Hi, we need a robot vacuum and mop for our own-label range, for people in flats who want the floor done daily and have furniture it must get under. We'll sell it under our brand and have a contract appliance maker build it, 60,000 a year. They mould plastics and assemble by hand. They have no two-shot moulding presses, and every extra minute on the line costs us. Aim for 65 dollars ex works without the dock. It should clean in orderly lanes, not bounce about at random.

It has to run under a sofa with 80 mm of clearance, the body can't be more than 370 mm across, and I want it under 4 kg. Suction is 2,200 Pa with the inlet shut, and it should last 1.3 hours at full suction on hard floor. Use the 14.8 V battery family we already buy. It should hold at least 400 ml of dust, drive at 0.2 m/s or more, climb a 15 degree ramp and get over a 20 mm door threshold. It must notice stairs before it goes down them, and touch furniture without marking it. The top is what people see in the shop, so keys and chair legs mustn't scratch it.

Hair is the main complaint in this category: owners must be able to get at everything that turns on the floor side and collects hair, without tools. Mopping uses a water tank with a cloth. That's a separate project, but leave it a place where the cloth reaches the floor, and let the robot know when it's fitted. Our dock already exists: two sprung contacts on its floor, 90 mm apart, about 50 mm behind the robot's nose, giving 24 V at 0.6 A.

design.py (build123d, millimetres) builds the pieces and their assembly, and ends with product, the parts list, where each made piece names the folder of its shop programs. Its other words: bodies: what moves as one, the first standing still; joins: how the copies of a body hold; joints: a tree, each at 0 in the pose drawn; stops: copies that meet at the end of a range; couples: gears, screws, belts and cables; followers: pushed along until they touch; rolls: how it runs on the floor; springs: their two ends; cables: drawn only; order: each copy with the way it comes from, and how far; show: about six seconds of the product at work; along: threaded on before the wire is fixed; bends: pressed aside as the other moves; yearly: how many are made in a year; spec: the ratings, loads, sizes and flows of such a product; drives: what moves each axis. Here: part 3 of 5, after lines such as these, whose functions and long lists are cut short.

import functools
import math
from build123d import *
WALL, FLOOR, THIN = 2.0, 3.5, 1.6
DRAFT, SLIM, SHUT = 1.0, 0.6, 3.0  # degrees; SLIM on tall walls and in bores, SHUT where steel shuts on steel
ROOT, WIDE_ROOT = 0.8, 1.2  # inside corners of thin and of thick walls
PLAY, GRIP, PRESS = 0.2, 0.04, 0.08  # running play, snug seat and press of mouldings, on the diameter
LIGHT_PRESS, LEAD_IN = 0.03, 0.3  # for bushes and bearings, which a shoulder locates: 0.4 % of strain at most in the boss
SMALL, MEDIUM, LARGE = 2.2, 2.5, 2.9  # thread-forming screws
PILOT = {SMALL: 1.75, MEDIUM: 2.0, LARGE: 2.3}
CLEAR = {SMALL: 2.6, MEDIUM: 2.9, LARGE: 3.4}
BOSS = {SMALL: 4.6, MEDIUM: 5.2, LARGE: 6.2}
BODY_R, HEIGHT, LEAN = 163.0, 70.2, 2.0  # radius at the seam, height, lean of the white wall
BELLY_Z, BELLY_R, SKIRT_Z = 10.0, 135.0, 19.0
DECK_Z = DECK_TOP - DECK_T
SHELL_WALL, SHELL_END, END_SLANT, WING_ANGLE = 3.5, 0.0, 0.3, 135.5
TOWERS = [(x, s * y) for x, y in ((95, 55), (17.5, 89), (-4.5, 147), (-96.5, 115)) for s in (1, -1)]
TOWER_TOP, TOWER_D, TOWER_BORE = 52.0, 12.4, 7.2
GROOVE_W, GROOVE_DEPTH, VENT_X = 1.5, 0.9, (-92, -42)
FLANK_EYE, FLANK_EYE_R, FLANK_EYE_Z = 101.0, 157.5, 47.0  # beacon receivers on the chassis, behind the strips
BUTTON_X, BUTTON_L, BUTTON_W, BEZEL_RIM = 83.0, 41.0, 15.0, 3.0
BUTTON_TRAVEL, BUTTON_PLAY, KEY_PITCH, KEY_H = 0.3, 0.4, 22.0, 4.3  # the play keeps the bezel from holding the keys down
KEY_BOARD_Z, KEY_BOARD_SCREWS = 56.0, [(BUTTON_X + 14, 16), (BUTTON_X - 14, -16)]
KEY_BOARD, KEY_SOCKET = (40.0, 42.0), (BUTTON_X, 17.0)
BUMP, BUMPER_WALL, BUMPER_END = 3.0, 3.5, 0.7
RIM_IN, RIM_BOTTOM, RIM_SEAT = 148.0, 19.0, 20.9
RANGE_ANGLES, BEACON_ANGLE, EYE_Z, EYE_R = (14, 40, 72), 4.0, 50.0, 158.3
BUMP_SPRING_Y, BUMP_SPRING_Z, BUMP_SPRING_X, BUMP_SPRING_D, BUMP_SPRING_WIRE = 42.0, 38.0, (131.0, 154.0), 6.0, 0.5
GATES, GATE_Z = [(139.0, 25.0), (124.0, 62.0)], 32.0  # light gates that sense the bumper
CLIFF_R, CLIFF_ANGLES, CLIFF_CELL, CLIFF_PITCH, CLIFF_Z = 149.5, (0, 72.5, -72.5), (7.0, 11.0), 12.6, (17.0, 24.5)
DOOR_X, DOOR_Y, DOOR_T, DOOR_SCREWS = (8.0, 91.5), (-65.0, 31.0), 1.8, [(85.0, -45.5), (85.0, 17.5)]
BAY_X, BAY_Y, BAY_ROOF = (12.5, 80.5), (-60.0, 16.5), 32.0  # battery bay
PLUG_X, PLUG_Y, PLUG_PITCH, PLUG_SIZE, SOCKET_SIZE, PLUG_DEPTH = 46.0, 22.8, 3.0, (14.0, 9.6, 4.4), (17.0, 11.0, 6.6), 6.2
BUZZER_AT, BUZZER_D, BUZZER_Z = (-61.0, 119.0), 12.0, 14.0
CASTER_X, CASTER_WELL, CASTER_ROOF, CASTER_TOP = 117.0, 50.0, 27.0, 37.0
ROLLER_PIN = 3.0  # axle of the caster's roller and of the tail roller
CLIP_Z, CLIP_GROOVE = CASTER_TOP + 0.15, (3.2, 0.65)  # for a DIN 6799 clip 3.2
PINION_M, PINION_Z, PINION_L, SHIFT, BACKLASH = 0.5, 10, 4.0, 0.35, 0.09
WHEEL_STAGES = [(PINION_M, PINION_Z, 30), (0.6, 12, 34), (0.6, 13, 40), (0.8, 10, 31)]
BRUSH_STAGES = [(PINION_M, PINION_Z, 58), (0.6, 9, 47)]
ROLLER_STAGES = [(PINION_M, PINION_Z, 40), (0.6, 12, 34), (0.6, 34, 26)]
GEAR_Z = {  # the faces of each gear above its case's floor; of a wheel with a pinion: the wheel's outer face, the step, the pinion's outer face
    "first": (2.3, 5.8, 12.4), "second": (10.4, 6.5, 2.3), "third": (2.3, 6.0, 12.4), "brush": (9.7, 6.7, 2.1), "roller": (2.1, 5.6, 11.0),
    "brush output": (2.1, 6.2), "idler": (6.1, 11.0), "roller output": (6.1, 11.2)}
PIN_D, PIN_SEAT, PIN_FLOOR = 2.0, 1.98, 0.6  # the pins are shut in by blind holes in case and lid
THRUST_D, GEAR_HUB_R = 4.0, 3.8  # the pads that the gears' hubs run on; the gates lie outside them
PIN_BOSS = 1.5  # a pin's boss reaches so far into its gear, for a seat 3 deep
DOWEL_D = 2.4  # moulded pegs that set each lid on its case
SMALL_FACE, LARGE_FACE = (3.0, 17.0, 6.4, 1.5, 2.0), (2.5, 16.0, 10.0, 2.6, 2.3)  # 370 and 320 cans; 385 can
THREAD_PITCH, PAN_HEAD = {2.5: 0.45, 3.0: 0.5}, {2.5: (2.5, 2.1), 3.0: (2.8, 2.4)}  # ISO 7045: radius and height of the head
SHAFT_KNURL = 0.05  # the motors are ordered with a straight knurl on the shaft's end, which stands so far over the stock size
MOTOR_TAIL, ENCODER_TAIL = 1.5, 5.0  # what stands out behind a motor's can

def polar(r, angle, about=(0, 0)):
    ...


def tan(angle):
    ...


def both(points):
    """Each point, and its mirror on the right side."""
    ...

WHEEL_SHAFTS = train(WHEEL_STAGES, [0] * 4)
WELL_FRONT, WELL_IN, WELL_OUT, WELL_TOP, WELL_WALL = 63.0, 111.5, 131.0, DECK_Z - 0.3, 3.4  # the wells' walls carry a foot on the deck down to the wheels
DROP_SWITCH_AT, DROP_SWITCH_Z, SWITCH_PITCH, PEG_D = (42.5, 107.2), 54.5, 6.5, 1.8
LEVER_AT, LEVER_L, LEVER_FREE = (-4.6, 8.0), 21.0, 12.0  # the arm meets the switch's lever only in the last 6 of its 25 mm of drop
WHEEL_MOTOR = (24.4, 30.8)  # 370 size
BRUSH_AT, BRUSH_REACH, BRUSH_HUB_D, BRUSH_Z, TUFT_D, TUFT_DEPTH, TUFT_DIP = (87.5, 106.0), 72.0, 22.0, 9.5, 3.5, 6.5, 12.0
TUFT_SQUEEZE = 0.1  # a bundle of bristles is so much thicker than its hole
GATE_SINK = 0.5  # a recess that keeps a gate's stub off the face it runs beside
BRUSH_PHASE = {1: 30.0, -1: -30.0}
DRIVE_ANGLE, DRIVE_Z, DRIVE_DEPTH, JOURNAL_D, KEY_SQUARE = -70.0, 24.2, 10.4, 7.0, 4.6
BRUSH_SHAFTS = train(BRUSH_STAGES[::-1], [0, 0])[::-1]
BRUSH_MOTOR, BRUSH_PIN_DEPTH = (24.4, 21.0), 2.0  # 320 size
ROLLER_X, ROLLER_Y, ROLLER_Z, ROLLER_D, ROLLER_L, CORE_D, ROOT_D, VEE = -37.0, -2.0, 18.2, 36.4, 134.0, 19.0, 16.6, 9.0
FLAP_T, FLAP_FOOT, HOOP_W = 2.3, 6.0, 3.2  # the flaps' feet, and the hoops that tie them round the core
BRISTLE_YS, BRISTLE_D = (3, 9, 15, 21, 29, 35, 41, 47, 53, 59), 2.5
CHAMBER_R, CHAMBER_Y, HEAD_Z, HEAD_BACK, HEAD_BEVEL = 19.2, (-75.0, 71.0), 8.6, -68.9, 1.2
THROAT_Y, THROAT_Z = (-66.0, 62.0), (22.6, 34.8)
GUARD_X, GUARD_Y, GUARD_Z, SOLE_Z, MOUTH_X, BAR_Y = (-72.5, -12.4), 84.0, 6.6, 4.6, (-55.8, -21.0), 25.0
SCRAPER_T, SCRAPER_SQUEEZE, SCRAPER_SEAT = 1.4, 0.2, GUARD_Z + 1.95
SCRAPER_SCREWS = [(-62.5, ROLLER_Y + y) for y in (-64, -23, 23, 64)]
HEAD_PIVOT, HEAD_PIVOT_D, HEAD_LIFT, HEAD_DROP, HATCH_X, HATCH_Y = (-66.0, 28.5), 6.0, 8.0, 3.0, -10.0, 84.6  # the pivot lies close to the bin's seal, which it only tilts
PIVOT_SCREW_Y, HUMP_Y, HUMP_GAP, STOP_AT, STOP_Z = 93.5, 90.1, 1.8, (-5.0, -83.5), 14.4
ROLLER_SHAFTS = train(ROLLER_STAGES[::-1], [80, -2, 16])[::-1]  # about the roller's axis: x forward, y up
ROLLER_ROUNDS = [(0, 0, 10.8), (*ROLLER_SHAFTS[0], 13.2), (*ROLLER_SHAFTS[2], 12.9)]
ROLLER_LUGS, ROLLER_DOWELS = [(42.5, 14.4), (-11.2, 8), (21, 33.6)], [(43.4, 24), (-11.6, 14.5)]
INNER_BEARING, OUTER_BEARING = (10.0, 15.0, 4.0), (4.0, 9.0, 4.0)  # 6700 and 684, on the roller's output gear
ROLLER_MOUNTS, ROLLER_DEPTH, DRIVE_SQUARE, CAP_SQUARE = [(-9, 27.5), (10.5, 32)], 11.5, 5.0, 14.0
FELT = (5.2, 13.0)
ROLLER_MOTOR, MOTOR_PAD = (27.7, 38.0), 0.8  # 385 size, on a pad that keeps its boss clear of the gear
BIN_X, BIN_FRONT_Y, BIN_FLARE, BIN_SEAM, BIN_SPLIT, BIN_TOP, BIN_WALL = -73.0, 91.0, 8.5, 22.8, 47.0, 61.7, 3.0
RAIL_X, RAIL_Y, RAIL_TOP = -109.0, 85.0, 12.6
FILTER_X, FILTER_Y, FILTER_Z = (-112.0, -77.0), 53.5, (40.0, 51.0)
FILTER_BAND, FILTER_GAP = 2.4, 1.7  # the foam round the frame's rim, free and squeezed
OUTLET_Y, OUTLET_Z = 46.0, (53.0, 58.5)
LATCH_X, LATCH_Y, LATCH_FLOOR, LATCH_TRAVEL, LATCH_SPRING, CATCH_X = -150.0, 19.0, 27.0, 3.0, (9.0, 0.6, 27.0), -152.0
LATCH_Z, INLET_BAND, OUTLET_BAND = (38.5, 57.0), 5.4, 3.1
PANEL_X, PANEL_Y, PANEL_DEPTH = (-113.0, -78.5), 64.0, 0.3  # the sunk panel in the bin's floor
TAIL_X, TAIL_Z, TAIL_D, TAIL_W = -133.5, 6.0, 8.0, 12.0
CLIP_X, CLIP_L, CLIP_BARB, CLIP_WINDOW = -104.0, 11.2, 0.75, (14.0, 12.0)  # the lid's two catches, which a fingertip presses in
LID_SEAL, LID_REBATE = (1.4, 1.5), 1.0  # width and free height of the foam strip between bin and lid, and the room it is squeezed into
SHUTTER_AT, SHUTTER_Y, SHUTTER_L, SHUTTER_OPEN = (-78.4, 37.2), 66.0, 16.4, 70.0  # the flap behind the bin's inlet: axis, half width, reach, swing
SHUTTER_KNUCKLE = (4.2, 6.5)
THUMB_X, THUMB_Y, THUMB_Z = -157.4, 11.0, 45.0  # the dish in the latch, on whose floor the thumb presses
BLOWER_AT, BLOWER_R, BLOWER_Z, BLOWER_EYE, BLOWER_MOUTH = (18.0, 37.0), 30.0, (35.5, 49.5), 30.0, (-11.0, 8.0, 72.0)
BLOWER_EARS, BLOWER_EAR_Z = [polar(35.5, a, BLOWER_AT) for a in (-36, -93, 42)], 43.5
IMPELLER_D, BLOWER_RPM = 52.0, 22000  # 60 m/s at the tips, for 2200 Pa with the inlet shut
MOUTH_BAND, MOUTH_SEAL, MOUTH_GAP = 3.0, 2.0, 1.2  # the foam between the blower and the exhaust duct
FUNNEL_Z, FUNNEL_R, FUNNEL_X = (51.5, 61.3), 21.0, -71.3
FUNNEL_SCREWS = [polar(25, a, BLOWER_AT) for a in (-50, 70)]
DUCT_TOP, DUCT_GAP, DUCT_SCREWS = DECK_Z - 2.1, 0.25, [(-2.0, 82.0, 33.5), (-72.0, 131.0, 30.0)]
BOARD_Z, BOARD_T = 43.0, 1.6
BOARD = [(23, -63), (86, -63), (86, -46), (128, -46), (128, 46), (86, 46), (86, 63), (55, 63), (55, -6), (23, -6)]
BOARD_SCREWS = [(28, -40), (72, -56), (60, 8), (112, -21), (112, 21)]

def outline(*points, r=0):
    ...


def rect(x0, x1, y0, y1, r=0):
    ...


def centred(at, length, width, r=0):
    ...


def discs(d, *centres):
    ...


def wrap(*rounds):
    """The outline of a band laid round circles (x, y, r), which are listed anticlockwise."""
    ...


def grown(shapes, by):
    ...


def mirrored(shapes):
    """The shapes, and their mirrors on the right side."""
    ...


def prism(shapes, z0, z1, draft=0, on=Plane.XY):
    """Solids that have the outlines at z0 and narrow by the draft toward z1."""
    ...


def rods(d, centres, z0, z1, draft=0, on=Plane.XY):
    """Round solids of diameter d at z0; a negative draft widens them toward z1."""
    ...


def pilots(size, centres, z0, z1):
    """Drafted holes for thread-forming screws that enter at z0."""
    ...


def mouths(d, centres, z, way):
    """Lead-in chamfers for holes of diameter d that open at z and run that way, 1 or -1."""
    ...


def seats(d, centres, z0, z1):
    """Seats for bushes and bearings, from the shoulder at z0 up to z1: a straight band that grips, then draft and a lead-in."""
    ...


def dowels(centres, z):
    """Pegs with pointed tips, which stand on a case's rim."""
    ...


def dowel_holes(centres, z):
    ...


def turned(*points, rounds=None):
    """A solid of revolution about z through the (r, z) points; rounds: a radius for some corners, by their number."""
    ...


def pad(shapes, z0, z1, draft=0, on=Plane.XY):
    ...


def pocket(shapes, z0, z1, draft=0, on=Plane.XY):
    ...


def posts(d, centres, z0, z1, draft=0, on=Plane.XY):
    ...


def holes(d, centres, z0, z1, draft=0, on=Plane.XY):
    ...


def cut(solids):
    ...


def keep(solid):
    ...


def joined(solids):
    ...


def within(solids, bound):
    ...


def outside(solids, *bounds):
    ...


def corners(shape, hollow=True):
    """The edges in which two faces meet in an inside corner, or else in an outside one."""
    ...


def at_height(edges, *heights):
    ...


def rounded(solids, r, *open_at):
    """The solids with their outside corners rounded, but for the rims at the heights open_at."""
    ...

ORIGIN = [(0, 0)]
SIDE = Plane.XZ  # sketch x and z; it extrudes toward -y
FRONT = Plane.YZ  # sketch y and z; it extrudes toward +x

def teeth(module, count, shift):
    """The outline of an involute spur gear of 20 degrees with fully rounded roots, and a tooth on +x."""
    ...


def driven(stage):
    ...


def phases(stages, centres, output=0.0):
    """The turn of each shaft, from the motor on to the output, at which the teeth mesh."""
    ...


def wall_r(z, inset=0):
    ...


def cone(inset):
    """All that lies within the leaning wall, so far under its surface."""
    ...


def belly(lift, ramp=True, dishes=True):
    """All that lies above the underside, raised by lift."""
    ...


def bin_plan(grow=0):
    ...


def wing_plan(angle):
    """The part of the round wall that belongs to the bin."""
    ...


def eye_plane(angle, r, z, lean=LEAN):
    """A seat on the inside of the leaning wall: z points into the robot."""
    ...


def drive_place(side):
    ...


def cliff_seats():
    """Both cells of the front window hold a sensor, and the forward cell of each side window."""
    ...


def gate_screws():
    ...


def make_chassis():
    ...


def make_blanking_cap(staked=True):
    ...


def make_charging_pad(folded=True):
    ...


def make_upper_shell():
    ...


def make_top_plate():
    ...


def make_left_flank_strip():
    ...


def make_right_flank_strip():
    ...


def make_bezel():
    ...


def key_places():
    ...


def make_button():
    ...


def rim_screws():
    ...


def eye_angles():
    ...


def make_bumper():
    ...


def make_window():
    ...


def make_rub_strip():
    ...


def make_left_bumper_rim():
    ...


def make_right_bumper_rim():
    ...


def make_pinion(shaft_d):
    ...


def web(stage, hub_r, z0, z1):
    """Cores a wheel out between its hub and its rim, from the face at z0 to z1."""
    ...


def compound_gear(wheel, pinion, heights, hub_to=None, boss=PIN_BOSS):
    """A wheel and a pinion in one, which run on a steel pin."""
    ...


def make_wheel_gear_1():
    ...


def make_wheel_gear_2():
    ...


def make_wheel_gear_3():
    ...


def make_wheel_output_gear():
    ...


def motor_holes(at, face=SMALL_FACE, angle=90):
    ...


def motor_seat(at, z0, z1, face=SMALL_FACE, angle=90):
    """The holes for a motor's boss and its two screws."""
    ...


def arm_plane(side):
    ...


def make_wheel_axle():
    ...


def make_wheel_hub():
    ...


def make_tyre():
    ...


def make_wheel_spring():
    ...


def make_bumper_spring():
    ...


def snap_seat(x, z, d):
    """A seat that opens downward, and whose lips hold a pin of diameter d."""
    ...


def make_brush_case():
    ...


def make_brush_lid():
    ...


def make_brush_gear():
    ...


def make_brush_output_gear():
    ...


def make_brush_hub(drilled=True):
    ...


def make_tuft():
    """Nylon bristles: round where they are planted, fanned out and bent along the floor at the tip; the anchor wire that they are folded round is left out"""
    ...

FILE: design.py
def make_scraper_bar():
    """It clamps the scraper's flange, and centres the guard in the head"""
    z = HEAD_Z + SCRAPER_T - SCRAPER_SQUEEZE
    with BuildPart() as part:
        pad(rect(HEAD_BACK + WALL + 0.2, ROLLER_X - CHAMBER_R - WALL - 0.2, ROLLER_Y - 70, ROLLER_Y + 70, 1), z, z + WALL, DRAFT)
        posts(BOSS[SMALL], SCRAPER_SCREWS, z + 5.8, z + WALL, -DRAFT)
        cut(pilots(SMALL, SCRAPER_SCREWS, z, z + 6))
    return part.part


def roller_rounds(grow=0):
    return wrap(*[(x, y, r + grow) for x, y, r in ROLLER_ROUNDS])


def roller_motor_holes():
    return motor_holes(ROLLER_SHAFTS[0], LARGE_FACE, 105)


def make_roller_case():
    pins, (bore, outer, wide) = ROLLER_SHAFTS[1:3], INNER_BEARING
    pad_tops = (THIN + 0.3 + PIN_BOSS, GEAR_Z["idler"][0] - 0.2)
    with BuildPart() as part:
        pad(roller_rounds(), ROLLER_DEPTH, 0, DRAFT)
        posts(BOSS[SMALL], ROLLER_LUGS, ROLLER_DEPTH, ROLLER_DEPTH - 8.5, SLIM)
        add(rods(DOWEL_D + 2, ROLLER_DOWELS, ROLLER_DEPTH, ROLLER_DEPTH - WALL, DRAFT) + dowels(ROLLER_DOWELS, ROLLER_DEPTH))
        pad([wrap((*at, 2.6), ((at[0] + ROLLER_SHAFTS[2][0]) / 2, (at[1] + ROLLER_SHAFTS[2][1]) / 2, 1.2)) for at in ROLLER_MOUNTS], ROLLER_DEPTH, 0, DRAFT)
        add(rods(bore + 3.4, ORIGIN, 0, -WALL) + rods(22, ROLLER_SHAFTS[:1], 0, -MOTOR_PAD))
        pocket(roller_rounds(-THIN), ROLLER_DEPTH, THIN, DRAFT)
        # the seat of the sealed bearing, whose outer ring stands on the floor
        posts(outer + 3.8, ORIGIN, THIN, THIN + wide, DRAFT)
        cut(seats(outer - LIGHT_PRESS, ORIGIN, THIN, THIN + wide) + rods(outer - 2.4, ORIGIN, THIN - 0.3, THIN) + rods(bore + 0.5, ORIGIN, -3, 3))
        for at, top in zip(pins, pad_tops):
            posts(THRUST_D, [at], top, THIN, -DRAFT)
            cut(rods(PIN_SEAT, [at], PIN_FLOOR, top) + mouths(PIN_SEAT, [at], top, -1))
        cut(motor_seat(ROLLER_SHAFTS[0], -1, 3, LARGE_FACE, 105) + pilots(SMALL, ROLLER_LUGS, ROLLER_DEPTH, 0) + pilots(SMALL, ROLLER_MOUNTS, 0, ROLLER_DEPTH))
    return part.part


def make_roller_lid():
    pins, (bore, _, wide), face = ROLLER_SHAFTS[1:3], OUTER_BEARING, GEAR_Z["roller output"][1]
    with BuildPart() as part:
        pad([roller_rounds(), *discs(BOSS[SMALL] + 0.2, *ROLLER_LUGS), *discs(DOWEL_D + 2.4, *ROLLER_DOWELS)], ROLLER_DEPTH, ROLLER_DEPTH + THIN)
        posts(THRUST_D, pins, ROLLER_DEPTH + THIN + 0.3, ROLLER_DEPTH - 0.3)
        # the stub that carries the output gear's outer bearing
        add(turned((0, face - wide + 0.2), (bore / 2 - 0.4, face - wide + 0.2), ((bore - GRIP) / 2, face - wide + 0.7), ((bore - GRIP) / 2, face + 0.15), (bore / 2 + 0.7, face + 0.15), (bore / 2 + 0.7, ROLLER_DEPTH), (0, ROLLER_DEPTH)))
        cut(rods(PIN_D + 0.15, pins, 10, PIN_FLOOR + 12.1) + mouths(PIN_D + 0.15, pins, ROLLER_DEPTH - 0.3, 1) + rods(CLEAR[SMALL], ROLLER_LUGS, 10, 15) + dowel_holes(ROLLER_DOWELS, ROLLER_DEPTH))
    return part.part


def make_roller_gear():
    return compound_gear(*ROLLER_STAGES[0:2], GEAR_Z["roller"])


def make_roller_idler():
    z0, z1 = GEAR_Z["idler"]
    with BuildPart() as part:
        pad(driven(ROLLER_STAGES[1]), z0, z1)
        web(ROLLER_STAGES[1], GEAR_HUB_R, z1, z0 + 1.9)
        cut(rods(PIN_D + PLAY, ORIGIN, 0, 12) + mouths(PIN_D + PLAY, ORIGIN, z0, 1))
    return part.part


def make_roller_output_gear():
    """Its journal, with the roller's square socket, runs in the sealed bearing; the outer bearing sits under its teeth."""
    (z0, z1), (bore, _, wide), (_, outer, deep) = GEAR_Z["roller output"], INNER_BEARING, OUTER_BEARING
    r, socket = (bore + LIGHT_PRESS) / 2, DRIVE_SQUARE + PLAY + 0.1
    with BuildPart() as part:
        pad(teeth(ROLLER_STAGES[2][0], ROLLER_STAGES[2][2], SHIFT), z0, z1)
        add(turned((0, -WALL), (r - 0.2, -WALL), (r - 0.15, THIN - 0.5), (r, THIN), (r, THIN + wide), (r + 0.7, THIN + wide), (r + 0.7, z0), (0, z0)))
        pocket(centred((0, 0), socket, socket), -WALL, THIN + wide - 0.4, SLIM)
        pocket(centred((0, 0), socket + 2 * LEAD_IN, socket + 2 * LEAD_IN), -WALL, -WALL + LEAD_IN + 0.1, 45)
        holes(outer + 4, ORIGIN, z1, z1 - GATE_SINK, 10)
        cut(rods(outer - LIGHT_PRESS, ORIGIN, z1, z1 - deep) + mouths(outer - LIGHT_PRESS, ORIGIN, z1 - GATE_SINK, -1) + rods(outer - 2, ORIGIN, z1, z1 - deep - 0.3))
    return part.part


def vee(thick):
    """The plan of a flap: a shallow arc along the roller, whose axis is y."""
    half = ROLLER_L / 2 - 1.5
    arcs = [Edge.make_three_point_arc((s * thick / 2 - VEE / 2, -s * half), (s * thick / 2 + VEE / 2, 0), (s * thick / 2 - VEE / 2, s * half)) for s in (1, -1)]
    return Face(Wire([arcs[0], Edge.make_line(arcs[0] @ 1, arcs[1] @ 0), arcs[1], Edge.make_line(arcs[1] @ 1, arcs[0] @ 0)]))


def rows(thick, draft=0):
    """Two opposite strips along the roller, which reach from inside the core to beyond its rim."""
    return [Rot(0, 180 * k, 0) * strip for k in range(2) for strip in prism(vee(thick), 2, ROLLER_D / 2 + 1, draft)]


def drum(d):
    return rods(d, ORIGIN, -80, 80, on=SIDE)[0]

def flap_bed():
    """The room of the flaps' feet and their four hoops, which lie sunk in the core."""
    ys = [s * y for y in (BAR_Y, ROLLER_L / 2 - 2.8) for s in (1, -1)]
    return joined(rows(FLAP_FOOT) + [half for z in (-CORE_D, CORE_D) for half in prism([centred((0, y), ROLLER_D, HOOP_W) for y in ys], 0, z, -DRAFT)]).cut(drum(ROOT_D))


def bristle_places():
    """Two rows between the flaps, in the same shallow V; z runs out along each tuft."""
    turn = lambda y: math.degrees(math.atan2(VEE / 2 - VEE * (2 * y / ROLLER_L) ** 2, CORE_D / 2 + 2))
    return [Rot(0, side + turn(y), 0) * Pos(0, s * y, CORE_D / 2) for side in (90, 270) for y in BRISTLE_YS for s in (1, -1)]


def bar_notches():
    return [s for y in (-BAR_Y, BAR_Y) for s in outside(rods(60, ORIGIN, y - 1.8, y + 1.8, on=SIDE), drum(21.6))]


def core_bore():
    return rods(13.6, ORIGIN, -ROLLER_L / 2, ROLLER_L / 2 + 2, 0.52, on=SIDE)


def make_roller_core(drilled=True):
    closed = ROLLER_Y - CHAMBER_Y[0] - 0.6
    with BuildPart() as part:
        posts(CORE_D, ORIGIN, -ROLLER_L / 2, closed, on=SIDE)
        pad(centred((0, 0), DRIVE_SQUARE, DRIVE_SQUARE), closed, closed + 4.4, SLIM, on=SIDE)
        cut(core_bore() + rods(2.4, ORIGIN, closed + 4.4, ROLLER_L / 2 + 1, DRAFT, on=SIDE))
        cut(flap_bed())
        if drilled:
            cut([place * rod for place in bristle_places() for rod in rods(BRISTLE_D, ORIGIN, 1, -4.5)])
    return part.part


def make_roller_flaps():
    with BuildPart() as part:
        add(outside(within(rows(FLAP_T, DRAFT), drum(ROLLER_D)), drum(CORE_D - 1), *bar_notches()))
        add(flap_bed() & drum(CORE_D))
    return part.part


def make_bristle_tuft():
    """Nylon bristles, flared at the tip; the anchor wire that they are folded round, and that bites into the hole's wall, is left out"""
    r, tip = (BRISTLE_D + TUFT_SQUEEZE) / 2, (ROLLER_D - CORE_D) / 2 - 0.15
    with BuildPart() as part:
        add(turned((0, -2.6), (r, -2.6), (r, 0.3), (2.1, tip), (0, tip)))
    return part.part


def make_roller_plug():
    with BuildPart() as part:
        posts(CORE_D, ORIGIN, 0, THIN)
        posts(13.6 + PRESS, ORIGIN, 0, -6, 0.52)
        posts(5, ORIGIN, THIN, 7.4, SLIM)
        cut(rods(10.2, ORIGIN, -6, 0, DRAFT) + rods(2, ORIGIN, 0, 6, DRAFT))
    return part.part


def make_felt_washer():
    with BuildPart() as part:
        posts(FELT[1], ORIGIN, 0, 1)
        holes(FELT[0], ORIGIN, 0, 1)
    return part.part


def make_bearing_cap():
    with BuildPart() as part:
        pad(centred((0, 0), CAP_SQUARE, CAP_SQUARE, 1), 0, 6.4, SLIM)
        holes(5 + PLAY, ORIGIN, 0, 5.0, SLIM)
        cut(outside(prism(centred((0, 0), CAP_SQUARE - 2.8, CAP_SQUARE - 2.8, 0.5), 0, 4.8, DRAFT), *rods(8, ORIGIN, 0, 4.8, -DRAFT)))
    return part.part


def make_pivot_cap():
    with BuildPart() as part:
        pad(rect(-3, 3, HATCH_Y + 0.2 - PIVOT_SCREW_Y, 4, 1), 0, WALL)
        holes(CLEAR[MEDIUM], ORIGIN, 0, WALL)
    return part.part


def make_head_stop():
    """The head hangs on it when the robot is lifted; on the floor the roller's bristles carry the head."""
    (_, _, small), (x, z, large) = ROLLER_ROUNDS[:2]
    slope = math.degrees(math.atan2(z, x) - math.asin((large - small) / math.hypot(x, z))) - HEAD_DROP  # of the gear case's lower flank
    x, z = ROLLER_X - HEAD_PIVOT[0], ROLLER_Z - HEAD_PIVOT[1]
    x, z = polar(small, slope - 90, polar(math.hypot(x, z), math.degrees(math.atan2(z, x)) - HEAD_DROP, HEAD_PIVOT))
    tall = z + (STOP_AT[0] - 3.1 - x) * tan(slope) + 0.1 - STOP_Z
    with BuildPart() as part:
        posts(6.4, ORIGIN, 0, tall, DRAFT)
        holes(PILOT[SMALL], ORIGIN, 0, tall)
    return part.part


def gasket(ys, zs, band, thick):
    with BuildPart() as part:
        pad(rect(ys[0] - band, ys[1] + band, zs[0] - band, zs[1] + band, 3), 0, thick)
        pocket(rect(*ys, *zs, r=1), 0, thick)
    return part.part


def make_inlet_seal():
    return gasket(THROAT_Y, THROAT_Z, INLET_BAND, 6)


def make_outlet_seal():
    return gasket((-OUTLET_Y, OUTLET_Y), OUTLET_Z, OUTLET_BAND, 3)


# ---------------------------------------------------------------- bin

def bin_room(z0, z1):
    """The room in the bin from z0 down to z1."""
    return within(prism(bin_plan(-BIN_WALL), z0, z1, SLIM), rods(2 * wall_r(BIN_SPLIT + 0.1, BIN_WALL), ORIGIN, z0, z1, SLIM)[0])[0]


def bin_outside(behind_wings):
    """The drawer, and the wings that carry its round wall on to the shell."""
    wings = outside(prism(wing_plan(WING_ANGLE), BIN_SEAM, BIN_TOP, SLIM), behind_wings)
    sides = joined(prism(bin_plan(), BIN_SEAM, 5, SLIM) + prism(bin_plan(), BIN_SEAM, BIN_TOP, SLIM) + wings)
    return sides & turned((0, 5), (BODY_R - 0.6, 5), (BODY_R - 0.2, BIN_SEAM), (wall_r(BIN_TOP, 0.2), BIN_TOP), (0, BIN_TOP))


def grip_plan(grow=0):
    return outline((-138.5 + grow, 31 + grow), (-170, 41 + grow), (-170, -41 - grow), (-138.5 + grow, -31 - grow), r=2)


def bin_hollows():
    grip = rounded(within(prism(grip_plan(), 5, LATCH_FLOOR - WALL, DRAFT), rods(2 * BODY_R - 4.8, ORIGIN, 5, 30, DRAFT)[0]), ROOT, 5)
    rebates = prism(mirrored(rect(RAIL_X - 1, -60, RAIL_Y - 0.4, 120)), 5, RAIL_TOP + 0.1, DRAFT)
    panel = prism(rect(*PANEL_X, -PANEL_Y, PANEL_Y, 2), BELLY_Z - 1, BELLY_Z + PANEL_DEPTH, DRAFT)
    return grip + rebates + panel + prism(centred((TAIL_X, 0), TAIL_D + 1, TAIL_W + 0.8), 1, BELLY_Z + 0.8, DRAFT)


def latch_tower():
    return prism(rect(-170, -142, -LATCH_Y - 0.3, LATCH_Y + 0.3), BIN_SPLIT + 0.1, LATCH_FLOOR, SLIM)


def clip_y():
    """Where the inside of the bin's wall passes the clips."""
    return BIN_FRONT_Y - BIN_WALL + (BIN_X - BIN_WALL - CLIP_X) * 110 * tan(BIN_FLARE) / (110 - BIN_WALL)


def bin_inlet():
    return prism(rect(*THROAT_Y, *THROAT_Z, r=2), BIN_X + 1, BIN_X - 4, on=FRONT)


def clip_windows(reach):
    """The lid's clips are wider than these, and close them from inside."""
    return [prism(centred((CLIP_X, BIN_SPLIT - CLIP_L - CLIP_WINDOW[1] / 2), *CLIP_WINDOW), s * (clip_y() - 2), s * reach, on=SIDE)[0] for s in (1, -1)]


def make_bin():
    with BuildPart() as part:
        add(bin_outside(rods(2 * wall_r(BIN_SPLIT, 1.7), ORIGIN, BIN_SPLIT + 0.1, 5, SLIM)[0]) & belly(0, False, False))
        pocket(rect(-200, 0, -200, 200), BIN_SPLIT, 80)
        bulges = prism(grip_plan(WALL), 5, LATCH_FLOOR, DRAFT) + prism(rect(-170, -139.8, -LATCH_Y - 2.4, LATCH_Y + 2.4), LATCH_FLOOR - 1, BIN_SPLIT + 1, SLIM)
        steps = prism(mirrored(rect(RAIL_X - 3, -60, RAIL_Y - 2.4, 120)), 5, RAIL_TOP + 0.1 + BIN_WALL, DRAFT) + prism(centred((TAIL_X, 0), TAIL_D + 5, TAIL_W + 8), 5, BELLY_Z + 2.8, DRAFT)
        rooms = outside([bin_room(BIN_SPLIT + 0.1, 5) & belly(BIN_WALL, False, False)], *bulges) + within(latch_tower(), bin_room(BIN_SPLIT + 0.1, 5))
        cut(outside(rounded(rooms, WIDE_ROOT, BIN_SPLIT + 0.1), *steps))
        pad(mirrored(rect(TAIL_X - 3.6, TAIL_X + 3.6, TAIL_W / 2, TAIL_W / 2 + 3.4)), BELLY_Z + 0.5, TAIL_Z - 2.8, DRAFT)
        cut(bin_hollows())
        pocket(snap_seat(TAIL_X, TAIL_Z, ROLLER_PIN), -TAIL_W / 2 - 2.1, TAIL_W / 2 + 2.1, on=SIDE)
        # lugs into which the inlet flap's pins snap
        x, z = SHUTTER_AT
        pad([rect(x - 3.2, BIN_X - 1, ROLLER_Y + s * (SHUTTER_Y + 0.6), ROLLER_Y + s * (SHUTTER_Y + 4.3)) for s in (1, -1)], z + 2.4, BELLY_Z + 1, -SLIM)
        pocket([Pos(x, z) * Rot(0, 0, 180) * face for face in snap_seat(0, 0, PIN_D)], -ROLLER_Y - SHUTTER_Y - 3.1, -ROLLER_Y + SHUTTER_Y + 3.1, on=SIDE)
        cut(bin_inlet() + clip_windows(120))
        pocket(rect(-170, -150, -LATCH_Y + 3.7, LATCH_Y - 3.7), BIN_SPLIT + 0.1, LATCH_Z[0] - LATCH_TRAVEL, DRAFT)
        holes(5.6 + 0.4, [(LATCH_X, 0)], LATCH_FLOOR - 3, LATCH_FLOOR + 1)
    return part.part


def make_inlet_flap():
    """The air swings it open; the rib along its lower edge stiffens it and weighs it shut. x runs along its axis, y up, z to the bin's wall."""
    reach, wall = SHUTTER_L, BIN_X - BIN_WALL - SHUTTER_AT[0] - (BIN_SPLIT - SHUTTER_AT[1] + SHUTTER_L) * tan(SLIM)
    with BuildPart() as part:
        pad(outline((0.8, 0.6), (0.8, 1.8), (-reach, wall), (-reach + 0.15, -7.4), (-reach + 1.45, -7.4), (-reach + 1.6, wall - 1.2)), -SHUTTER_Y, SHUTTER_Y, on=FRONT)
        fillet(corners(part.part), ROOT)
        for s in (1, -1):
            posts(SHUTTER_KNUCKLE[0], ORIGIN, s * SHUTTER_Y, s * (SHUTTER_Y - SHUTTER_KNUCKLE[1]), on=FRONT)
            holes(PIN_D + PLAY, ORIGIN, s * SHUTTER_Y, s * (SHUTTER_Y - 5.2), on=FRONT)
    return part.part


def chamber_plan(grow=0):
    """The dust chamber at the seam between bin and lid."""
    inset = BIN_WALL - grow
    return (bin_plan(-inset) & discs(2 * wall_r(BIN_SPLIT, inset))[0]) - rect(-170, -140 - grow, -LATCH_Y - 2.2 + grow, LATCH_Y + 2.2 - grow)


def make_lid_seal():
    with BuildPart() as part:
        pad(chamber_plan(LID_SEAL[0]), 0, LID_SEAL[1])
        pocket(chamber_plan(), 0, LID_SEAL[1])
    return part.part


def filter_plan(grow=0):
    return rect(FILTER_X[0] - grow, FILTER_X[1] + grow, -FILTER_Y - grow, FILTER_Y + grow, 2 + grow)


def lid_room():
    return within(prism(bin_plan(-BIN_WALL - 0.2), BIN_SPLIT - 1, BIN_TOP - BIN_WALL, SLIM), cone(BIN_WALL + 0.2))[0]


def clip_planes():
    x, y = polar(1, 90 - BIN_FLARE)
    return [Plane((CLIP_X, s * clip_y(), 0), x_dir=(x, s * y, 0), z_dir=(s * y, -x, 0)) for s in (1, -1)]


def bin_outlet():
    return prism(rect(-OUTLET_Y, OUTLET_Y, *OUTLET_Z, r=1), BIN_X + 0.1, FILTER_X[1] - 2, DRAFT, on=FRONT)


def latch_notch():
    return prism(rect(-170, -150, -LATCH_Y + 4.1, LATCH_Y - 4.1), LATCH_Z[1] + 0.3, BIN_SPLIT - 1, -SHUT)


def make_bin_lid():
    with BuildPart() as part:
        add(bin_outside(rods(2 * wall_r(BIN_TOP, 1.7), ORIGIN, BIN_TOP + 0.1, 5, SLIM)[0]))
        pocket(rect(-200, 0, -200, 200), BIN_SPLIT, 0)
        # a box for the filter, and a wall that shuts the latch off from the dust
        box = FILTER_GAP + THIN + 0.2
        rooms = outside([lid_room()], *prism([rect(FILTER_X[0] - box, BIN_X, -FILTER_Y - box, FILTER_Y + box, 2), rect(-170, -139.9, -LATCH_Y - 2.3, LATCH_Y + 2.3)], BIN_TOP, BIN_SPLIT - 2, SLIM))
        rooms += within(prism(rect(-170, -142, -LATCH_Y - 0.3, LATCH_Y + 0.3), BIN_SPLIT - 1, BIN_TOP, SLIM), lid_room())
        cut(rounded(rooms, WIDE_ROOT, BIN_SPLIT - 1))
        pocket(filter_plan(FILTER_GAP + 0.2), BIN_SPLIT + LID_REBATE, BIN_SPLIT + LID_REBATE + 0.6, 25)
        pocket(filter_plan(FILTER_GAP), BIN_SPLIT, FILTER_Z[1], SLIM)
        holders = prism([rect(FILTER_X[0], FILTER_X[1] - 8, y - 0.8, y + 0.8) for y in (-18, 18)], BIN_TOP - 1, FILTER_Z[1] - 1, SLIM)  # ribs that hold the filters down
        cut(rounded(outside(prism(filter_plan(-1), FILTER_Z[1], BIN_TOP - BIN_WALL, DRAFT), *holders), ROOT, FILTER_Z[1]))
        pocket([chamber_plan(LID_SEAL[0]), *mirrored(rect(CLIP_X - 8, CLIP_X + 8, 80, 120))], BIN_SPLIT, BIN_SPLIT + LID_REBATE)
        cut(bin_outlet() + latch_notch())
        pocket(rect(CATCH_X - 0.3, CATCH_X + 4.62, -9.3, 9.3), BIN_TOP - 4, BIN_TOP)
        # ribs that centre the lid in the bin, and two catches, whose square barbs keep the seal squeezed
        ribs = mirrored([rect(BIN_X - 5.6, BIN_X, 71, 73), rect(-89, -87, 87.5, 100), rect(-160, -143, 63, 65)])
        add(within(prism(ribs, BIN_TOP - 1, BIN_SPLIT - 2.5, SLIM), bin_room(BIN_TOP - 1, BIN_SPLIT - 4)))
        top, catch, face = BIN_TOP - 1, BIN_SPLIT - CLIP_L, lambda z: (z - BIN_TOP + 3) * tan(SLIM)
        wide, high = CLIP_WINDOW
        arm = outline((face(top), top), (face(top) - 2.2, top), (face(catch) - 1.4, catch - high - 1.5), (face(catch - high - 1.5), catch - high - 1.5))
        barb = Pos(face(catch), catch) * outline((-0.5, -0.04), (-0.5, 0.4 - high), (-0.15, 0.4 - high), (CLIP_BARB, 3 - high), (CLIP_BARB, -0.04))
        for plane in clip_planes():
            for section, across in ((arm, wide + 4.5), (barb, wide - 0.2)):
                add(within(prism(section, -11, 11, on=plane), prism(centred((CLIP_X, plane.origin.Y), across, 20), BIN_TOP, 15, SLIM)[0]))
    return part.part


def make_bin_latch():
    low, top = LATCH_Z
    with BuildPart() as part:
        add(within(prism(rect(-170, -142.6, -LATCH_Y + 0.3, LATCH_Y - 0.3), low, top, SLIM), cone(BIN_WALL + 1)))
        add(within(prism(rect(-170, -155, -LATCH_Y + 4.3, LATCH_Y - 4.3), low, top, SLIM), cone(0.4)))  # thumb pad
        dish = lambda grow: prism(rect(-170, THUMB_X + grow, -THUMB_Y - grow, THUMB_Y + grow, 2), top + 1, THUMB_Z - grow, DRAFT)
        cut(outside(within(prism(rect(-170, -144.4, -LATCH_Y + 2, LATCH_Y - 2), low, top - 3, DRAFT), cone(BIN_WALL + 2.6)), *dish(WALL)))
        cut(outside(within(prism(rect(-170, -155, -LATCH_Y + 6, LATCH_Y - 6), low, THUMB_Z - WALL, DRAFT), cone(2.4)), *dish(WALL)) + dish(0))
        posts(5.6, [(LATCH_X, 0)], LATCH_FLOOR - WALL, top - 2, -SLIM)
        tooth = outline((CATCH_X - 0.04, top - 1), (CATCH_X + 4.6, top - 1), (CATCH_X + 4.53, BIN_TOP), (CATCH_X + 1, BIN_TOP + LATCH_TRAVEL - 0.3), (CATCH_X + 0.06, BIN_TOP + LATCH_TRAVEL - 0.3))
        add(within(prism(tooth, -10, 10, on=SIDE), prism(rect(-170, -130, -9, 9), top - 1, 70, DRAFT)[0]))
        pocket(rect(-160, -140, -2.4, 2.4), top, 70, -DRAFT)
        cut(pilots(LARGE, [(LATCH_X, 0)], LATCH_FLOOR - WALL, LATCH_FLOOR + 8) + rods(3.4, [(LATCH_X, 0)], top, LATCH_FLOOR + 8, 0.7))
    return part.part


def make_filter_frame():
    (x0, x1), (z0, z1) = FILTER_X, FILTER_Z
    with BuildPart() as part:
        pad(filter_plan(), z1, z1 - 3)
        pad(filter_plan(-0.1), z1 - 3, z0, DRAFT)
        pocket(filter_plan(-THIN), z1, z0 + THIN, SLIM)
        pocket([centred(((x0 + x1) / 2 + i * 7.6, j * 34), 12.4, 30.5, 1) for i in (1, -1) for j in (-1, 0, 1)], z0, z0 + THIN)
    return part.part


def make_filter_seal():
    with BuildPart() as part:
        pad(filter_plan(FILTER_BAND), 0, 3)
        pocket(filter_plan(), 0, 3)
    return part.part


def filter_sheet(thick, inset=1.8, r=1):
    with BuildPart() as part:
        pad(rect(FILTER_X[0] + inset, FILTER_X[1] - inset, -FILTER_Y + inset, FILTER_Y - inset, r), 0, thick)
    return part.part


def make_filter_mesh():
    return filter_sheet(0.5)


def make_filter_foam():
    return filter_sheet(2)


def make_hepa_filter():
    thick = FILTER_Z[1] - FILTER_Z[0] - THIN - 2.5
    with BuildPart() as part:
        add(filter_sheet(thick, THIN + 0.1, 0.4))
        pad(rect(FILTER_X[0] + THIN + 0.5, FILTER_X[0] + THIN + 1, -6, 6), thick, thick + 6)  # pull tab
        pocket([outline((y - 1.7, thick), (y, 1), (y + 1.7, thick)) for y in range(-48, 49, 4)], FILTER_X[0] + 3.5, FILTER_X[1] - 3.5, on=FRONT)
    return part.part


# ---------------------------------------------------------------- air ducts

def funnel_plan(grow=0):
    r = 3 + grow
    return wrap((FUNNEL_X + 3, -OUTLET_Y - 1, r), (FUNNEL_X + 9, -OUTLET_Y - 1, r), (*BLOWER_AT, FUNNEL_R + grow), (FUNNEL_X + 3, OUTLET_Y + 1, r))


def make_funnel():
    z0, z1 = FUNNEL_Z
    with BuildPart() as part:
        pad(funnel_plan(0.1), z0, z1, SLIM)
        pad(rect(FUNNEL_X + 0.12, FUNNEL_X + 1.9, -OUTLET_Y - 3, OUTLET_Y + 3), z0 + 0.5, OUTLET_Z[0] - 3.95, SLIM)
        pad([wrap((*at, 3), (*BLOWER_AT, 8)) for at in FUNNEL_SCREWS], z0, z0 + 1.5)
        cut(rounded(prism(funnel_plan(-THIN), z1, OUTLET_Z[0], SLIM), ROOT, z1))
        pocket(rect(FUNNEL_X - 1, FUNNEL_X + 3, -OUTLET_Y - 0.2, OUTLET_Y + 0.2), z1, OUTLET_Z[0], DRAFT)
        cut(rods(BLOWER_EYE, [BLOWER_AT], z0, z1) + rods(CLEAR[SMALL], FUNNEL_SCREWS, z0, z0 + 2))
    return part.part


def make_funnel_lid():
    z1 = FUNNEL_Z[1]
    with BuildPart() as part:
        pad(funnel_plan(), z1, z1 + 1.5)
        pad(grown(funnel_plan(), -THIN - 0.1), z1, z1 - 1)
        pocket(grown(funnel_plan(), -THIN - 1.2), z1 - 1, z1)
        pad(rect(FUNNEL_X, FUNNEL_X + 2.2, -OUTLET_Y, OUTLET_Y), z1, OUTLET_Z[1], SLIM)
    return part.part


def make_blower_seal():
    with BuildPart() as part:
        posts(BLOWER_EYE + 10, ORIGIN, 0, 3)
        holes(BLOWER_EYE, ORIGIN, 0, 3)
    return part.part


def duct_rooms():
    """The plans of the exhaust duct's four parts, with the heights of their undersides: riser, channel over the head, deep channel beside it, box behind the vents."""
    x0, x1, y = BLOWER_MOUTH
    leg = [(-46.6, 91.5), (-46.6, 135), (-68.5, 135)]
    channel = outline((x1 + WALL, y), (x1 + WALL, 91.5), *leg, (-68.5, 63), (x0 - 8, 63), (x0 - WALL, y))
    deep = outline((x0 + 3, 74.5), (x0 + 3, 91.5), *leg, (-68.5, 74.5))
    vents = outline((-46.6, 126.5), (-39, 146), (-39, 165), (-95, 165), (-95, 123.5), (-68.5, 110))
    return [(rect(x0 - WALL, x1 + WALL, y, 91.5), DUCT_SCREWS[0][2]), (channel, 46.5), (deep, 37.0), (vents, DUCT_SCREWS[1][2])]


def mouth_opening():
    """The blower's mouth, seen along y: from x, to x, from z, to z."""
    return (BLOWER_MOUTH[0] + 1.2, BLOWER_MOUTH[1] - 1.2), (BLOWER_Z[0] + 1.2, BLOWER_Z[1] - 1.2)


def make_mouth_seal():
    return gasket(*mouth_opening(), MOUTH_BAND, MOUTH_SEAL)


def vent_frame():
    """The outline of the flange that lies against the shell round the vents."""
    return prism(rect(VENT_X[0] - 4.4, VENT_X[1] + 4.4, 100, 200), DUCT_TOP, DUCT_SCREWS[1][2], SHUT)


def make_exhaust_duct():
    y = BLOWER_MOUTH[2]
    with BuildPart() as part:
        add([s for plan, z in duct_rooms() for s in prism(plan, DUCT_TOP, z, SLIM)])
        fillet(at_height(corners(part.part, hollow=False), *(z for _, z in duct_rooms())), ROOT + THIN)
        add(outside(vent_frame(), cone(SHELL_WALL + DUCT_GAP + THIN)))
        cut(rounded([joined([s for plan, z in duct_rooms() for s in prism(grown(plan, -THIN), DUCT_TOP, z + THIN, SLIM)])], ROOT, DUCT_TOP))
        keep(cone(SHELL_WALL + DUCT_GAP))
        pocket(rect(*mouth_opening()[0], *mouth_opening()[1]), -y + 1, -y - 3, on=SIDE)
        holes(CLEAR[MEDIUM], [at[:2] for at in DUCT_SCREWS], 20, 40)
    return part.part


def make_duct_foam():
    with BuildPart() as part:
        pad([plan for plan, _ in duct_rooms()], 0, 3)
        keep(rods(2 * wall_r(DECK_Z, SHELL_WALL + 2), ORIGIN, 0, 3)[0])
    return part.part


# ---------------------------------------------------------------- boards

def make_main_board():
    with BuildPart() as part:
        pad(outline(*BOARD, r=2), 0, BOARD_T)
        holes(2.7, BOARD_SCREWS, 0, BOARD_T)
    return part.part


def make_button_board():
    with BuildPart() as part:
        pad(centred((BUTTON_X, 0), *KEY_BOARD, 2), 0, BOARD_T)
        holes(2.7, KEY_BOARD_SCREWS, 0, BOARD_T)
    return part.part


# ---------------------------------------------------------------- bought parts

def make_screw(d, length, tapping=True):
    """A pan head screw with a cross recess: thread-forming, or ISO 7045."""
    head, high = (0.95 * d, 0.83 * d) if tapping else PAN_HEAD[d]
    tip = (0.1 * d, 0.8 * d) if tapping else (0.38 * d, 0.12 * d)
    with BuildPart() as part:
        add(turned((0, -length), (tip[0], -length), (d / 2, tip[1] - length), (d / 2, 0), (head, 0), (head, 0.55 * high), (0.65 * head, high), (0, high)))
        pocket([centred((0, 0), d, 0.25 * d), centred((0, 0), 0.25 * d, d)], high, 0.4 * high)
    return part.part


def make_pin(length, d=PIN_D):
    with BuildPart() as part:
        posts(d, ORIGIN, 0, length)
        chamfer(part.edges().filter_by(GeomType.CIRCLE), d / 10)
    return part.part


def make_bush(bore, outer, length):
    with BuildPart() as part:
        posts(outer, ORIGIN, 0, length)
        holes(bore, ORIGIN, 0, length)
        chamfer(part.edges().filter_by(GeomType.CIRCLE).sort_by(SortBy.RADIUS)[-2:], 0.25)
    return part.part


def make_washer():
    with BuildPart() as part:
        posts(7, ORIGIN, 0, 0.5)
        holes(3.2, ORIGIN, 0, 0.5)
    return part.part


def make_clip(groove, outer):
    with BuildPart() as part:
        posts(outer, ORIGIN, 0, 0.6)
        holes(groove, ORIGIN, 0, 0.6)
        pocket(outline((0, -0.41 * groove), (4, -0.63 * groove), (4, 0.63 * groove), (0, 0.41 * groove)), 0, 0.6)
    return part.part


def make_ring(bearing, inner):
    """A ring of a ball bearing; the balls and seals are counted to the outer one."""
    bore, outer, wide = bearing
    split = bore + 0.32 * (outer - bore)
    with BuildPart() as part:
        posts(split if inner else outer, ORIGIN, 0, wide)
        holes(bore if inner else split + 0.06, ORIGIN, 0, wide)
    return part.part


def make_motor(d, length, face=SMALL_FACE, encoder=False):
    """The can of a brushed motor, its face on z = 0, with two tapped holes."""
    thread, _, boss, high, bore = face
    tail = ENCODER_TAIL if encoder else MOTOR_TAIL
    with BuildPart() as part:
        posts(d, ORIGIN, 0, -length)
        chamfer(part.edges().filter_by(GeomType.CIRCLE), 0.5)
        posts(boss, ORIGIN, 0, high)
        if encoder:
            add(rods(d - 2, ORIGIN, -length, -length - 1.6) + rods(13, ORIGIN, -length - 1.6, -length - tail) + prism(rect(-5.5, 5.5, 6.5, 11), -length - 1, -length - 5.5))
        else:
            add(rods(9, ORIGIN, -length, -length - tail) + prism([centred((0, y), 2.5, 0.6) for y in (-8, 8)], -length, -length - 3))
        cut(rods(bore + 0.06, ORIGIN, 3, -length - tail - 1) + rods(thread, motor_holes((0, 0), face), 0, -4))
    return part.part


def make_motor_shaft(length, face=SMALL_FACE, tail=MOTOR_TAIL):
    """Its tail lies bare, and stands on the anvil while the pinion is pressed on."""
    with BuildPart() as part:
        posts(face[4], ORIGIN, face[3] + PINION_L + 0.7, -length - tail)
        posts(face[4] + SHAFT_KNURL, ORIGIN, face[3] + 0.7, face[3] + PINION_L - 0.3)
    return part.part


def make_blower():
    """Scroll housing with its motor, mouth and three ears; the origin lies on its axis."""
    (z0, z1), (x0, x1, y), (cx, cy) = BLOWER_Z, BLOWER_MOUTH, BLOWER_AT
    ears = [(x - cx, y - cy) for x, y in BLOWER_EARS]
    with BuildPart() as part:
        add(rods(2 * BLOWER_R, ORIGIN, z0, z1) + prism(rect(x0 - cx, x1 - cx, 0, y - cy - MOUTH_GAP), z0, z1) + rods(31, ORIGIN, z0, z0 - 15))
        pad(rect(x0 - cx - 1.8, x1 - cx + 1.8, z0 - 1.8, z1 + 1.8, 3), cy - y + MOUTH_GAP, cy - y + MOUTH_GAP + 1.5, on=SIDE)
        pad([wrap((*at, 4.6), (0, 0, 9)) for at in ears], BLOWER_EAR_Z, BLOWER_EAR_Z + WALL)
        screws = [(x - cx, y - cy) for x, y in FUNNEL_SCREWS]
        posts(5, screws, z1, FUNNEL_Z[0])
        cut(rods(2 * BLOWER_R - 3, ORIGIN, z0 + 1.2, z1 - 1.2) + prism(rect(x0 - cx + 1.2, x1 - cx - 1.2, 0, y - cy), z0 + 1.2, z1 - 1.2))
        posts(4.6, screws, z1, z1 - 3.4)
        cut(rods(BLOWER_EYE, ORIGIN, z1 - 2, z1) + rods(3.06, ORIGIN, z0 + 2, z0 - 12) + rods(5.4, ears, BLOWER_EAR_Z, BLOWER_EAR_Z + WALL) + rods(PILOT[SMALL], screws, FUNNEL_Z[0], z1 - 3.4))
    return part.part


def make_impeller():
    """Shrouded, with nine backward blades."""
    z0, z1 = BLOWER_Z
    with BuildPart() as part:
        add(rods(3, ORIGIN, z0 - 11.8, z0 + 6) + rods(IMPELLER_D, ORIGIN, z0 + 1.7, z0 + 2.7) + rods(10, ORIGIN, z0 + 2.7, z0 + 7, 30))
        pad([Rot(0, 0, 40 * k) * outline((12, 0), (18, 6), (21.5, 14.4), (20.7, 14.7), (17.2, 6.5), (11.4, 0.7)) for k in range(9)], z0 + 2.7, z1 - 4.6)
        add(outside(rods(IMPELLER_D, ORIGIN, z1 - 4.6, z1 - 3.8) + rods(BLOWER_EYE + 1.6, ORIGIN, z1 - 3.8, z1 - 1.6), *rods(BLOWER_EYE, ORIGIN, z0, z1)))
    return part.part


def make_grommet():
    with BuildPart() as part:
        add(turned((1.7, -1.5), (3.9, -1.5), (3.9, 0), (2.7, 0), (2.7, WALL), (3.9, WALL), (3.9, WALL + 1), (1.7, WALL + 1)))
    return part.part


def make_sleeve():
    """The screw clamps it to the boss, and its flange squeezes the grommet by 0.4."""
    with BuildPart() as part:
        add(turned((1.3, -1.5), (1.7, -1.5), (1.7, WALL + 0.6), (3.7, WALL + 0.6), (3.7, WALL + 1), (1.3, WALL + 1)))
    return part.part


def make_battery():
    """Four 18650 cells side by side in a sleeve, with their protection board."""
    length, cell = BAY_X[1] - BAY_X[0] - 1.2, 18.8
    with BuildPart() as part:
        add(rounded(rods(cell + 0.4, [(cell * (k - 1.5), 0) for k in range(4)], -length / 2, length / 2, on=FRONT), 0.6))
        pad(centred((0, 0), 3 * cell, cell - 2), -length / 2, length / 2, on=FRONT)
    return part.part


def make_battery_plug():
    """On the pack's lead; it points to +x."""
    with BuildPart() as part:
        pad(centred((0, 0), *PLUG_SIZE[1:]), 0, PLUG_SIZE[0], on=FRONT)
    return part.part


def make_battery_socket():
    """On the lead from the main board; its mouth lies at the origin."""
    with BuildPart() as part:
        pad(centred((0, 0), *SOCKET_SIZE[1:]), 0, SOCKET_SIZE[0], on=FRONT)
        pocket(centred((0, 0), PLUG_SIZE[1] + 0.06, PLUG_SIZE[2] + 0.06), 0, PLUG_DEPTH, on=FRONT)
    return part.part


def make_battery_pad():
    with BuildPart() as part:
        pad(centred((0, 0), 40, 66, 3), 0, 1.5)
    return part.part


def make_rocker():
    with BuildPart() as part:
        add(prism(centred((0, 0), 21, 15), 0, 2) + prism(centred((0, 0), 19, 12.7), 0, -11) + prism([centred((x, 0), 0.8, 4.8) for x in (-3.5, 3.5)], -11, -17))
        pad([outline((s * 9.4, -2.85), (s * 10.1, -2.85), (s * 9.4, -8.5)) for s in (1, -1)], -3, 3, on=SIDE)
        pad(outline((-8, 2), (8, 2), (8.3, 5), (0, 3.1), (-8.3, 2.2)), -5, 5, on=SIDE)
    return part.part


def make_microswitch():
    """Lying flat; its lever lies toward -x."""
    with BuildPart() as part:
        pad(rect(-4, 2.5, -3.2, 9.6), 0, 5.8)
        add([ear for z in (0, 5) for ear in prism(centred(LEVER_AT, 2.8, 2.8), z, z + 0.8)])
        pad([centred((4, y), 3.4, 0.6) for y in (-1.8, 3.2, 8.2)], 2.4, 3.4)
        cut(rods(2.4, ORIGIN, 0, 5.8) + rods(PEG_D + PLAY, [(0, SWITCH_PITCH)], 0, 5.8) + rods(1.06, [LEVER_AT], 0, 5.8))
    return part.part


def make_switch_lever():
    """As it stands free."""
    with BuildPart() as part:
        posts(1, [LEVER_AT], 0, 5.8)
        pad(Pos(*LEVER_AT) * Rot(0, 0, -LEVER_FREE) * rect(-0.15, 0.15, -LEVER_L, 0), 0.85, 4.95)
    return part.part


def make_light_gate():
    with BuildPart() as part:
        pad([centred((0, 0), 6, 12.5), wrap((-7, 0, 3), (0, 0, 3))], 0, 2.5)
        pad([centred((0, y), 6, 4) for y in (-4.25, 4.25)], 2.5, 10.5)
        cut(rods(CLEAR[MEDIUM], [(-7, 0)], 0, 2.5) + rods(PEG_D + PLAY, ORIGIN, 0, 2.5))
    return part.part


def make_cliff_sensor():
    with BuildPart() as part:
        pad(centred((0, 0), *CLIFF_CELL), 0, -3)
        pad(centred((0, 0), CLIFF_CELL[0] - 0.6, CLIFF_CELL[1] - 0.6), -3, -6)
        pad(centred((0, 0), CLIFF_CELL[0] + 1.6, CLIFF_CELL[1] + 1.2), 0, 1.2)
        pad([outline((s * 3, -3.05), (s * (CLIFF_CELL[0] / 2 + 0.43), -3.05), (s * 3, -6)) for s in (1, -1)], -2, 2, on=SIDE)  # barbs
        posts(3, [(0, 2.4), (0, -2.4)], -6, -7, 20)
        pad(centred((0, 0), 4, 8), 1.2, 3.5)
    return part.part


def make_eye(width):
    """An infrared module: its face lies on z = 0, its plug behind."""
    with BuildPart() as part:
        pad(centred((0, 0), width, 9), 0, 3.6)
        pad(centred((0, 0), min(width - 1, 8), 4), 3.6, 5.6)
    return part.part


def make_buzzer():
    with BuildPart() as part:
        posts(BUZZER_D, ORIGIN, 0, 8.5)
        holes(2, ORIGIN, 0, 1)
    return part.part


def make_reed_switch():
    with BuildPart() as part:
        pad(centred((0, 0), 16, 6, 1), 0, 3.5)
    return part.part


def make_key_switch():
    with BuildPart() as part:
        pad(centred((0, 0), 6, 6), 0, 3.4)
        holes(3.56, ORIGIN, 3.4, 2.4 - BUTTON_TRAVEL)
    return part.part


def make_key_plunger():
    with BuildPart() as part:
        posts(3.5, ORIGIN, 2.4, KEY_H)
    return part.part


# ---------------------------------------------------------------- assembly

SIDES = (1, -1)  # left, right
UP = Rot(180, 0, 0)  # a screw that is driven from below
ARMS = [Location(arm_plane(s)) for s in SIDES]
DRIVES = [drive_place(s) for s in SIDES]
BUMPER = Pos(BUMP, 0, 0)
CASTER = Pos(CASTER_X, 0, 0)
ROLLER = Pos(ROLLER_X, ROLLER_Y, ROLLER_Z)
ROLLER_END = ROLLER * Pos(0, ROLLER_L / 2, 0) * Rot(-90, 0, 0)
ROLLER_DRIVE = Pos(ROLLER_X, CHAMBER_Y[0] - WALL, ROLLER_Z) * Location(SIDE)
ROLLER_CAN = ROLLER_DRIVE * Pos(*ROLLER_SHAFTS[0], -MOTOR_PAD) * Rot(0, 0, 15)
WHEEL_TURNS = phases(WHEEL_STAGES, WHEEL_SHAFTS)
BRUSH_TURNS = [phases(BRUSH_STAGES, BRUSH_SHAFTS, BRUSH_PHASE[s] - s * DRIVE_ANGLE) for s in SIDES]
ROLLER_TURNS = phases(ROLLER_STAGES, ROLLER_SHAFTS)

BRUSHES = [Pos(BRUSH_AT[0], s * BRUSH_AT[1]) * Rot(0, 0, BRUSH_PHASE[s]) for s in SIDES]
BUMPER_EYES = [BUMPER * Location(eye_plane(a, EYE_R, EYE_Z)) for a in eye_angles()]
FLANK_EYES = [Location(eye_plane(s * FLANK_EYE, FLANK_EYE_R, FLANK_EYE_Z, 0)) for s in SIDES]
REED = Pos(BIN_X + 0.6 + WELL_WALL, -66, BELLY_Z) * Rot(0, -SLIM, 0) * Pos(0, 0, 44) * Location(FRONT)
DROP_SWITCHES = [place * Rot(0, 0, 180) for place in (Pos(*DROP_SWITCH_AT, DROP_SWITCH_Z), Pos(DROP_SWITCH_AT[0], -DROP_SWITCH_AT[1], DROP_SWITCH_Z + 5.8) * UP)]
SHUTTER = Pos(SHUTTER_AT[0], ROLLER_Y, SHUTTER_AT[1]) * Location(FRONT)
PACK = Pos(sum(BAY_X) / 2, sum(BAY_Y) / 2, 0)
PLUG = Pos(PLUG_X, PLUG_Y, BELLY_Z + DOOR_T + SOCKET_SIZE[2] / 2)
SOCKET = PLUG * Pos(PLUG_SIZE[0] - PLUG_DEPTH, 0)
MESH_Z = FILTER_Z[0] + THIN


def shaft(centres, turns, k, z=0):
    return Pos(*centres[k], z) * Rot(0, 0, turns[k])


if __name__ == "__main__":
    short_screw, small_screw, long_screw = make_screw(SMALL, 6.5), make_screw(SMALL, 8), make_screw(SMALL, 11)
    medium_screw, large_screw, motor_screw, roller_screw = make_screw(MEDIUM, 9.5), make_screw(LARGE, 9.5), make_screw(SMALL_FACE[0], 5, False), make_screw(LARGE_FACE[0], 5, False)
    pinion, gear_pin, short_pin, inner_bush, outer_bush = make_pinion(SMALL_FACE[4]), make_pin(14), make_pin(12), make_bush(5, 8, 6), make_bush(4, 7, 4)
    wheel_motor, wheel_shaft = make_motor(*WHEEL_MOTOR, encoder=True), make_motor_shaft(WHEEL_MOTOR[1], tail=ENCODER_TAIL)
    brush_motor, brush_shaft = make_motor(*BRUSH_MOTOR), make_motor_shaft(BRUSH_MOTOR[1])
    gear_1, gear_2, gear_3, wheel_output = make_wheel_gear_1(), make_wheel_gear_2(), make_wheel_gear_3(), make_wheel_output_gear()
    axle, hub, tyre, wheel_spring, microswitch = make_wheel_axle(), make_wheel_hub(), make_tyre(), make_wheel_spring(), make_microswitch()
    brush_case, brush_lid, brush_gear, brush_output, brush_hub, tuft = make_brush_case(), make_brush_lid(), make_brush_gear(), make_brush_output_gear(), make_brush_hub(), make_tuft()
    bristles, clip, flap_pin, pivot_cap, grommet, sleeve = make_bristle_tuft(), make_clip(CLIP_GROOVE[0], 7), make_pin(8), make_pivot_cap(), make_grommet(), make_sleeve()
    charging_pad, blanking_cap, cliff_sensor, light_gate, bumper_spring = make_charging_pad(), make_blanking_cap(), make_cliff_sensor(), make_light_gate(), make_bumper_spring()
    range_sensor, receiver, key_switch, key_plunger, lever = make_eye(14), make_eye(8), make_key_switch(), make_key_plunger(), make_switch_lever()
    assembly = Compound(children=[
        Pos() * make_chassis(),  # Chassis-1
        Pos() * make_upper_shell(),  # Upper shell-1
        *[Pos(*at, TOWER_TOP - WALL) * UP * large_screw for at in TOWERS],  # Shell screw
        Pos() * make_top_plate(),  # Top plate-1
        Pos() * make_left_flank_strip(),  # Left flank window-1
        Pos() * make_right_flank_strip(),  # Right flank window-1
        Pos() * make_bezel(),  # Bezel-1
        Pos() * make_button(),  # Button-1
        Pos(0, 0, KEY_BOARD_Z) * make_button_board(),  # Button board-1
        *[Pos(*at, KEY_BOARD_Z) * UP * short_screw for at in KEY_BOARD_SCREWS],  # Button board screw
        *[Pos(*at, KEY_BOARD_Z + BOARD_T) * key_switch for at in key_places()],  # Key switch
        *[Pos(*at, KEY_BOARD_Z + BOARD_T) * key_plunger for at in key_places()],  # Key plunger
        BUMPER * make_bumper(),  # Bumper-1
        BUMPER * make_window(),  # Bumper window-1
        BUMPER * make_rub_strip(),  # Rub strip-1
        BUMPER * make_left_bumper_rim(),  # Left bumper rim-1
        BUMPER * make_right_bumper_rim(),  # Right bumper rim-1
        *[BUMPER * Pos(*at, RIM_SEAT) * UP * short_screw for at in rim_screws()],  # Rim screw
        *[Pos(BUMP_SPRING_X[0], s * BUMP_SPRING_Y, BUMP_SPRING_Z) * Location(FRONT) * bumper_spring for s in SIDES],  # Bumper spring
        *[Pos(*at, GATE_Z) * light_gate for at in both(GATES)],  # Bumper sensor
        *[Pos(*at, GATE_Z + 2.5) * medium_screw for at in gate_screws()],  # Sensor screw
        *[place * range_sensor for place in BUMPER_EYES[2:]],  # Range sensor
        *[place * receiver for place in BUMPER_EYES[:2] + FLANK_EYES],  # Beacon receiver
        *[place * Pos(0, 0, CLIFF_Z[1]) * cliff_sensor for place in cliff_seats()],  # Cliff sensor
        REED * make_reed_switch(),  # Tank sensor-1
        Pos(*BUZZER_AT, BUZZER_Z) * make_buzzer(),  # Buzzer-1
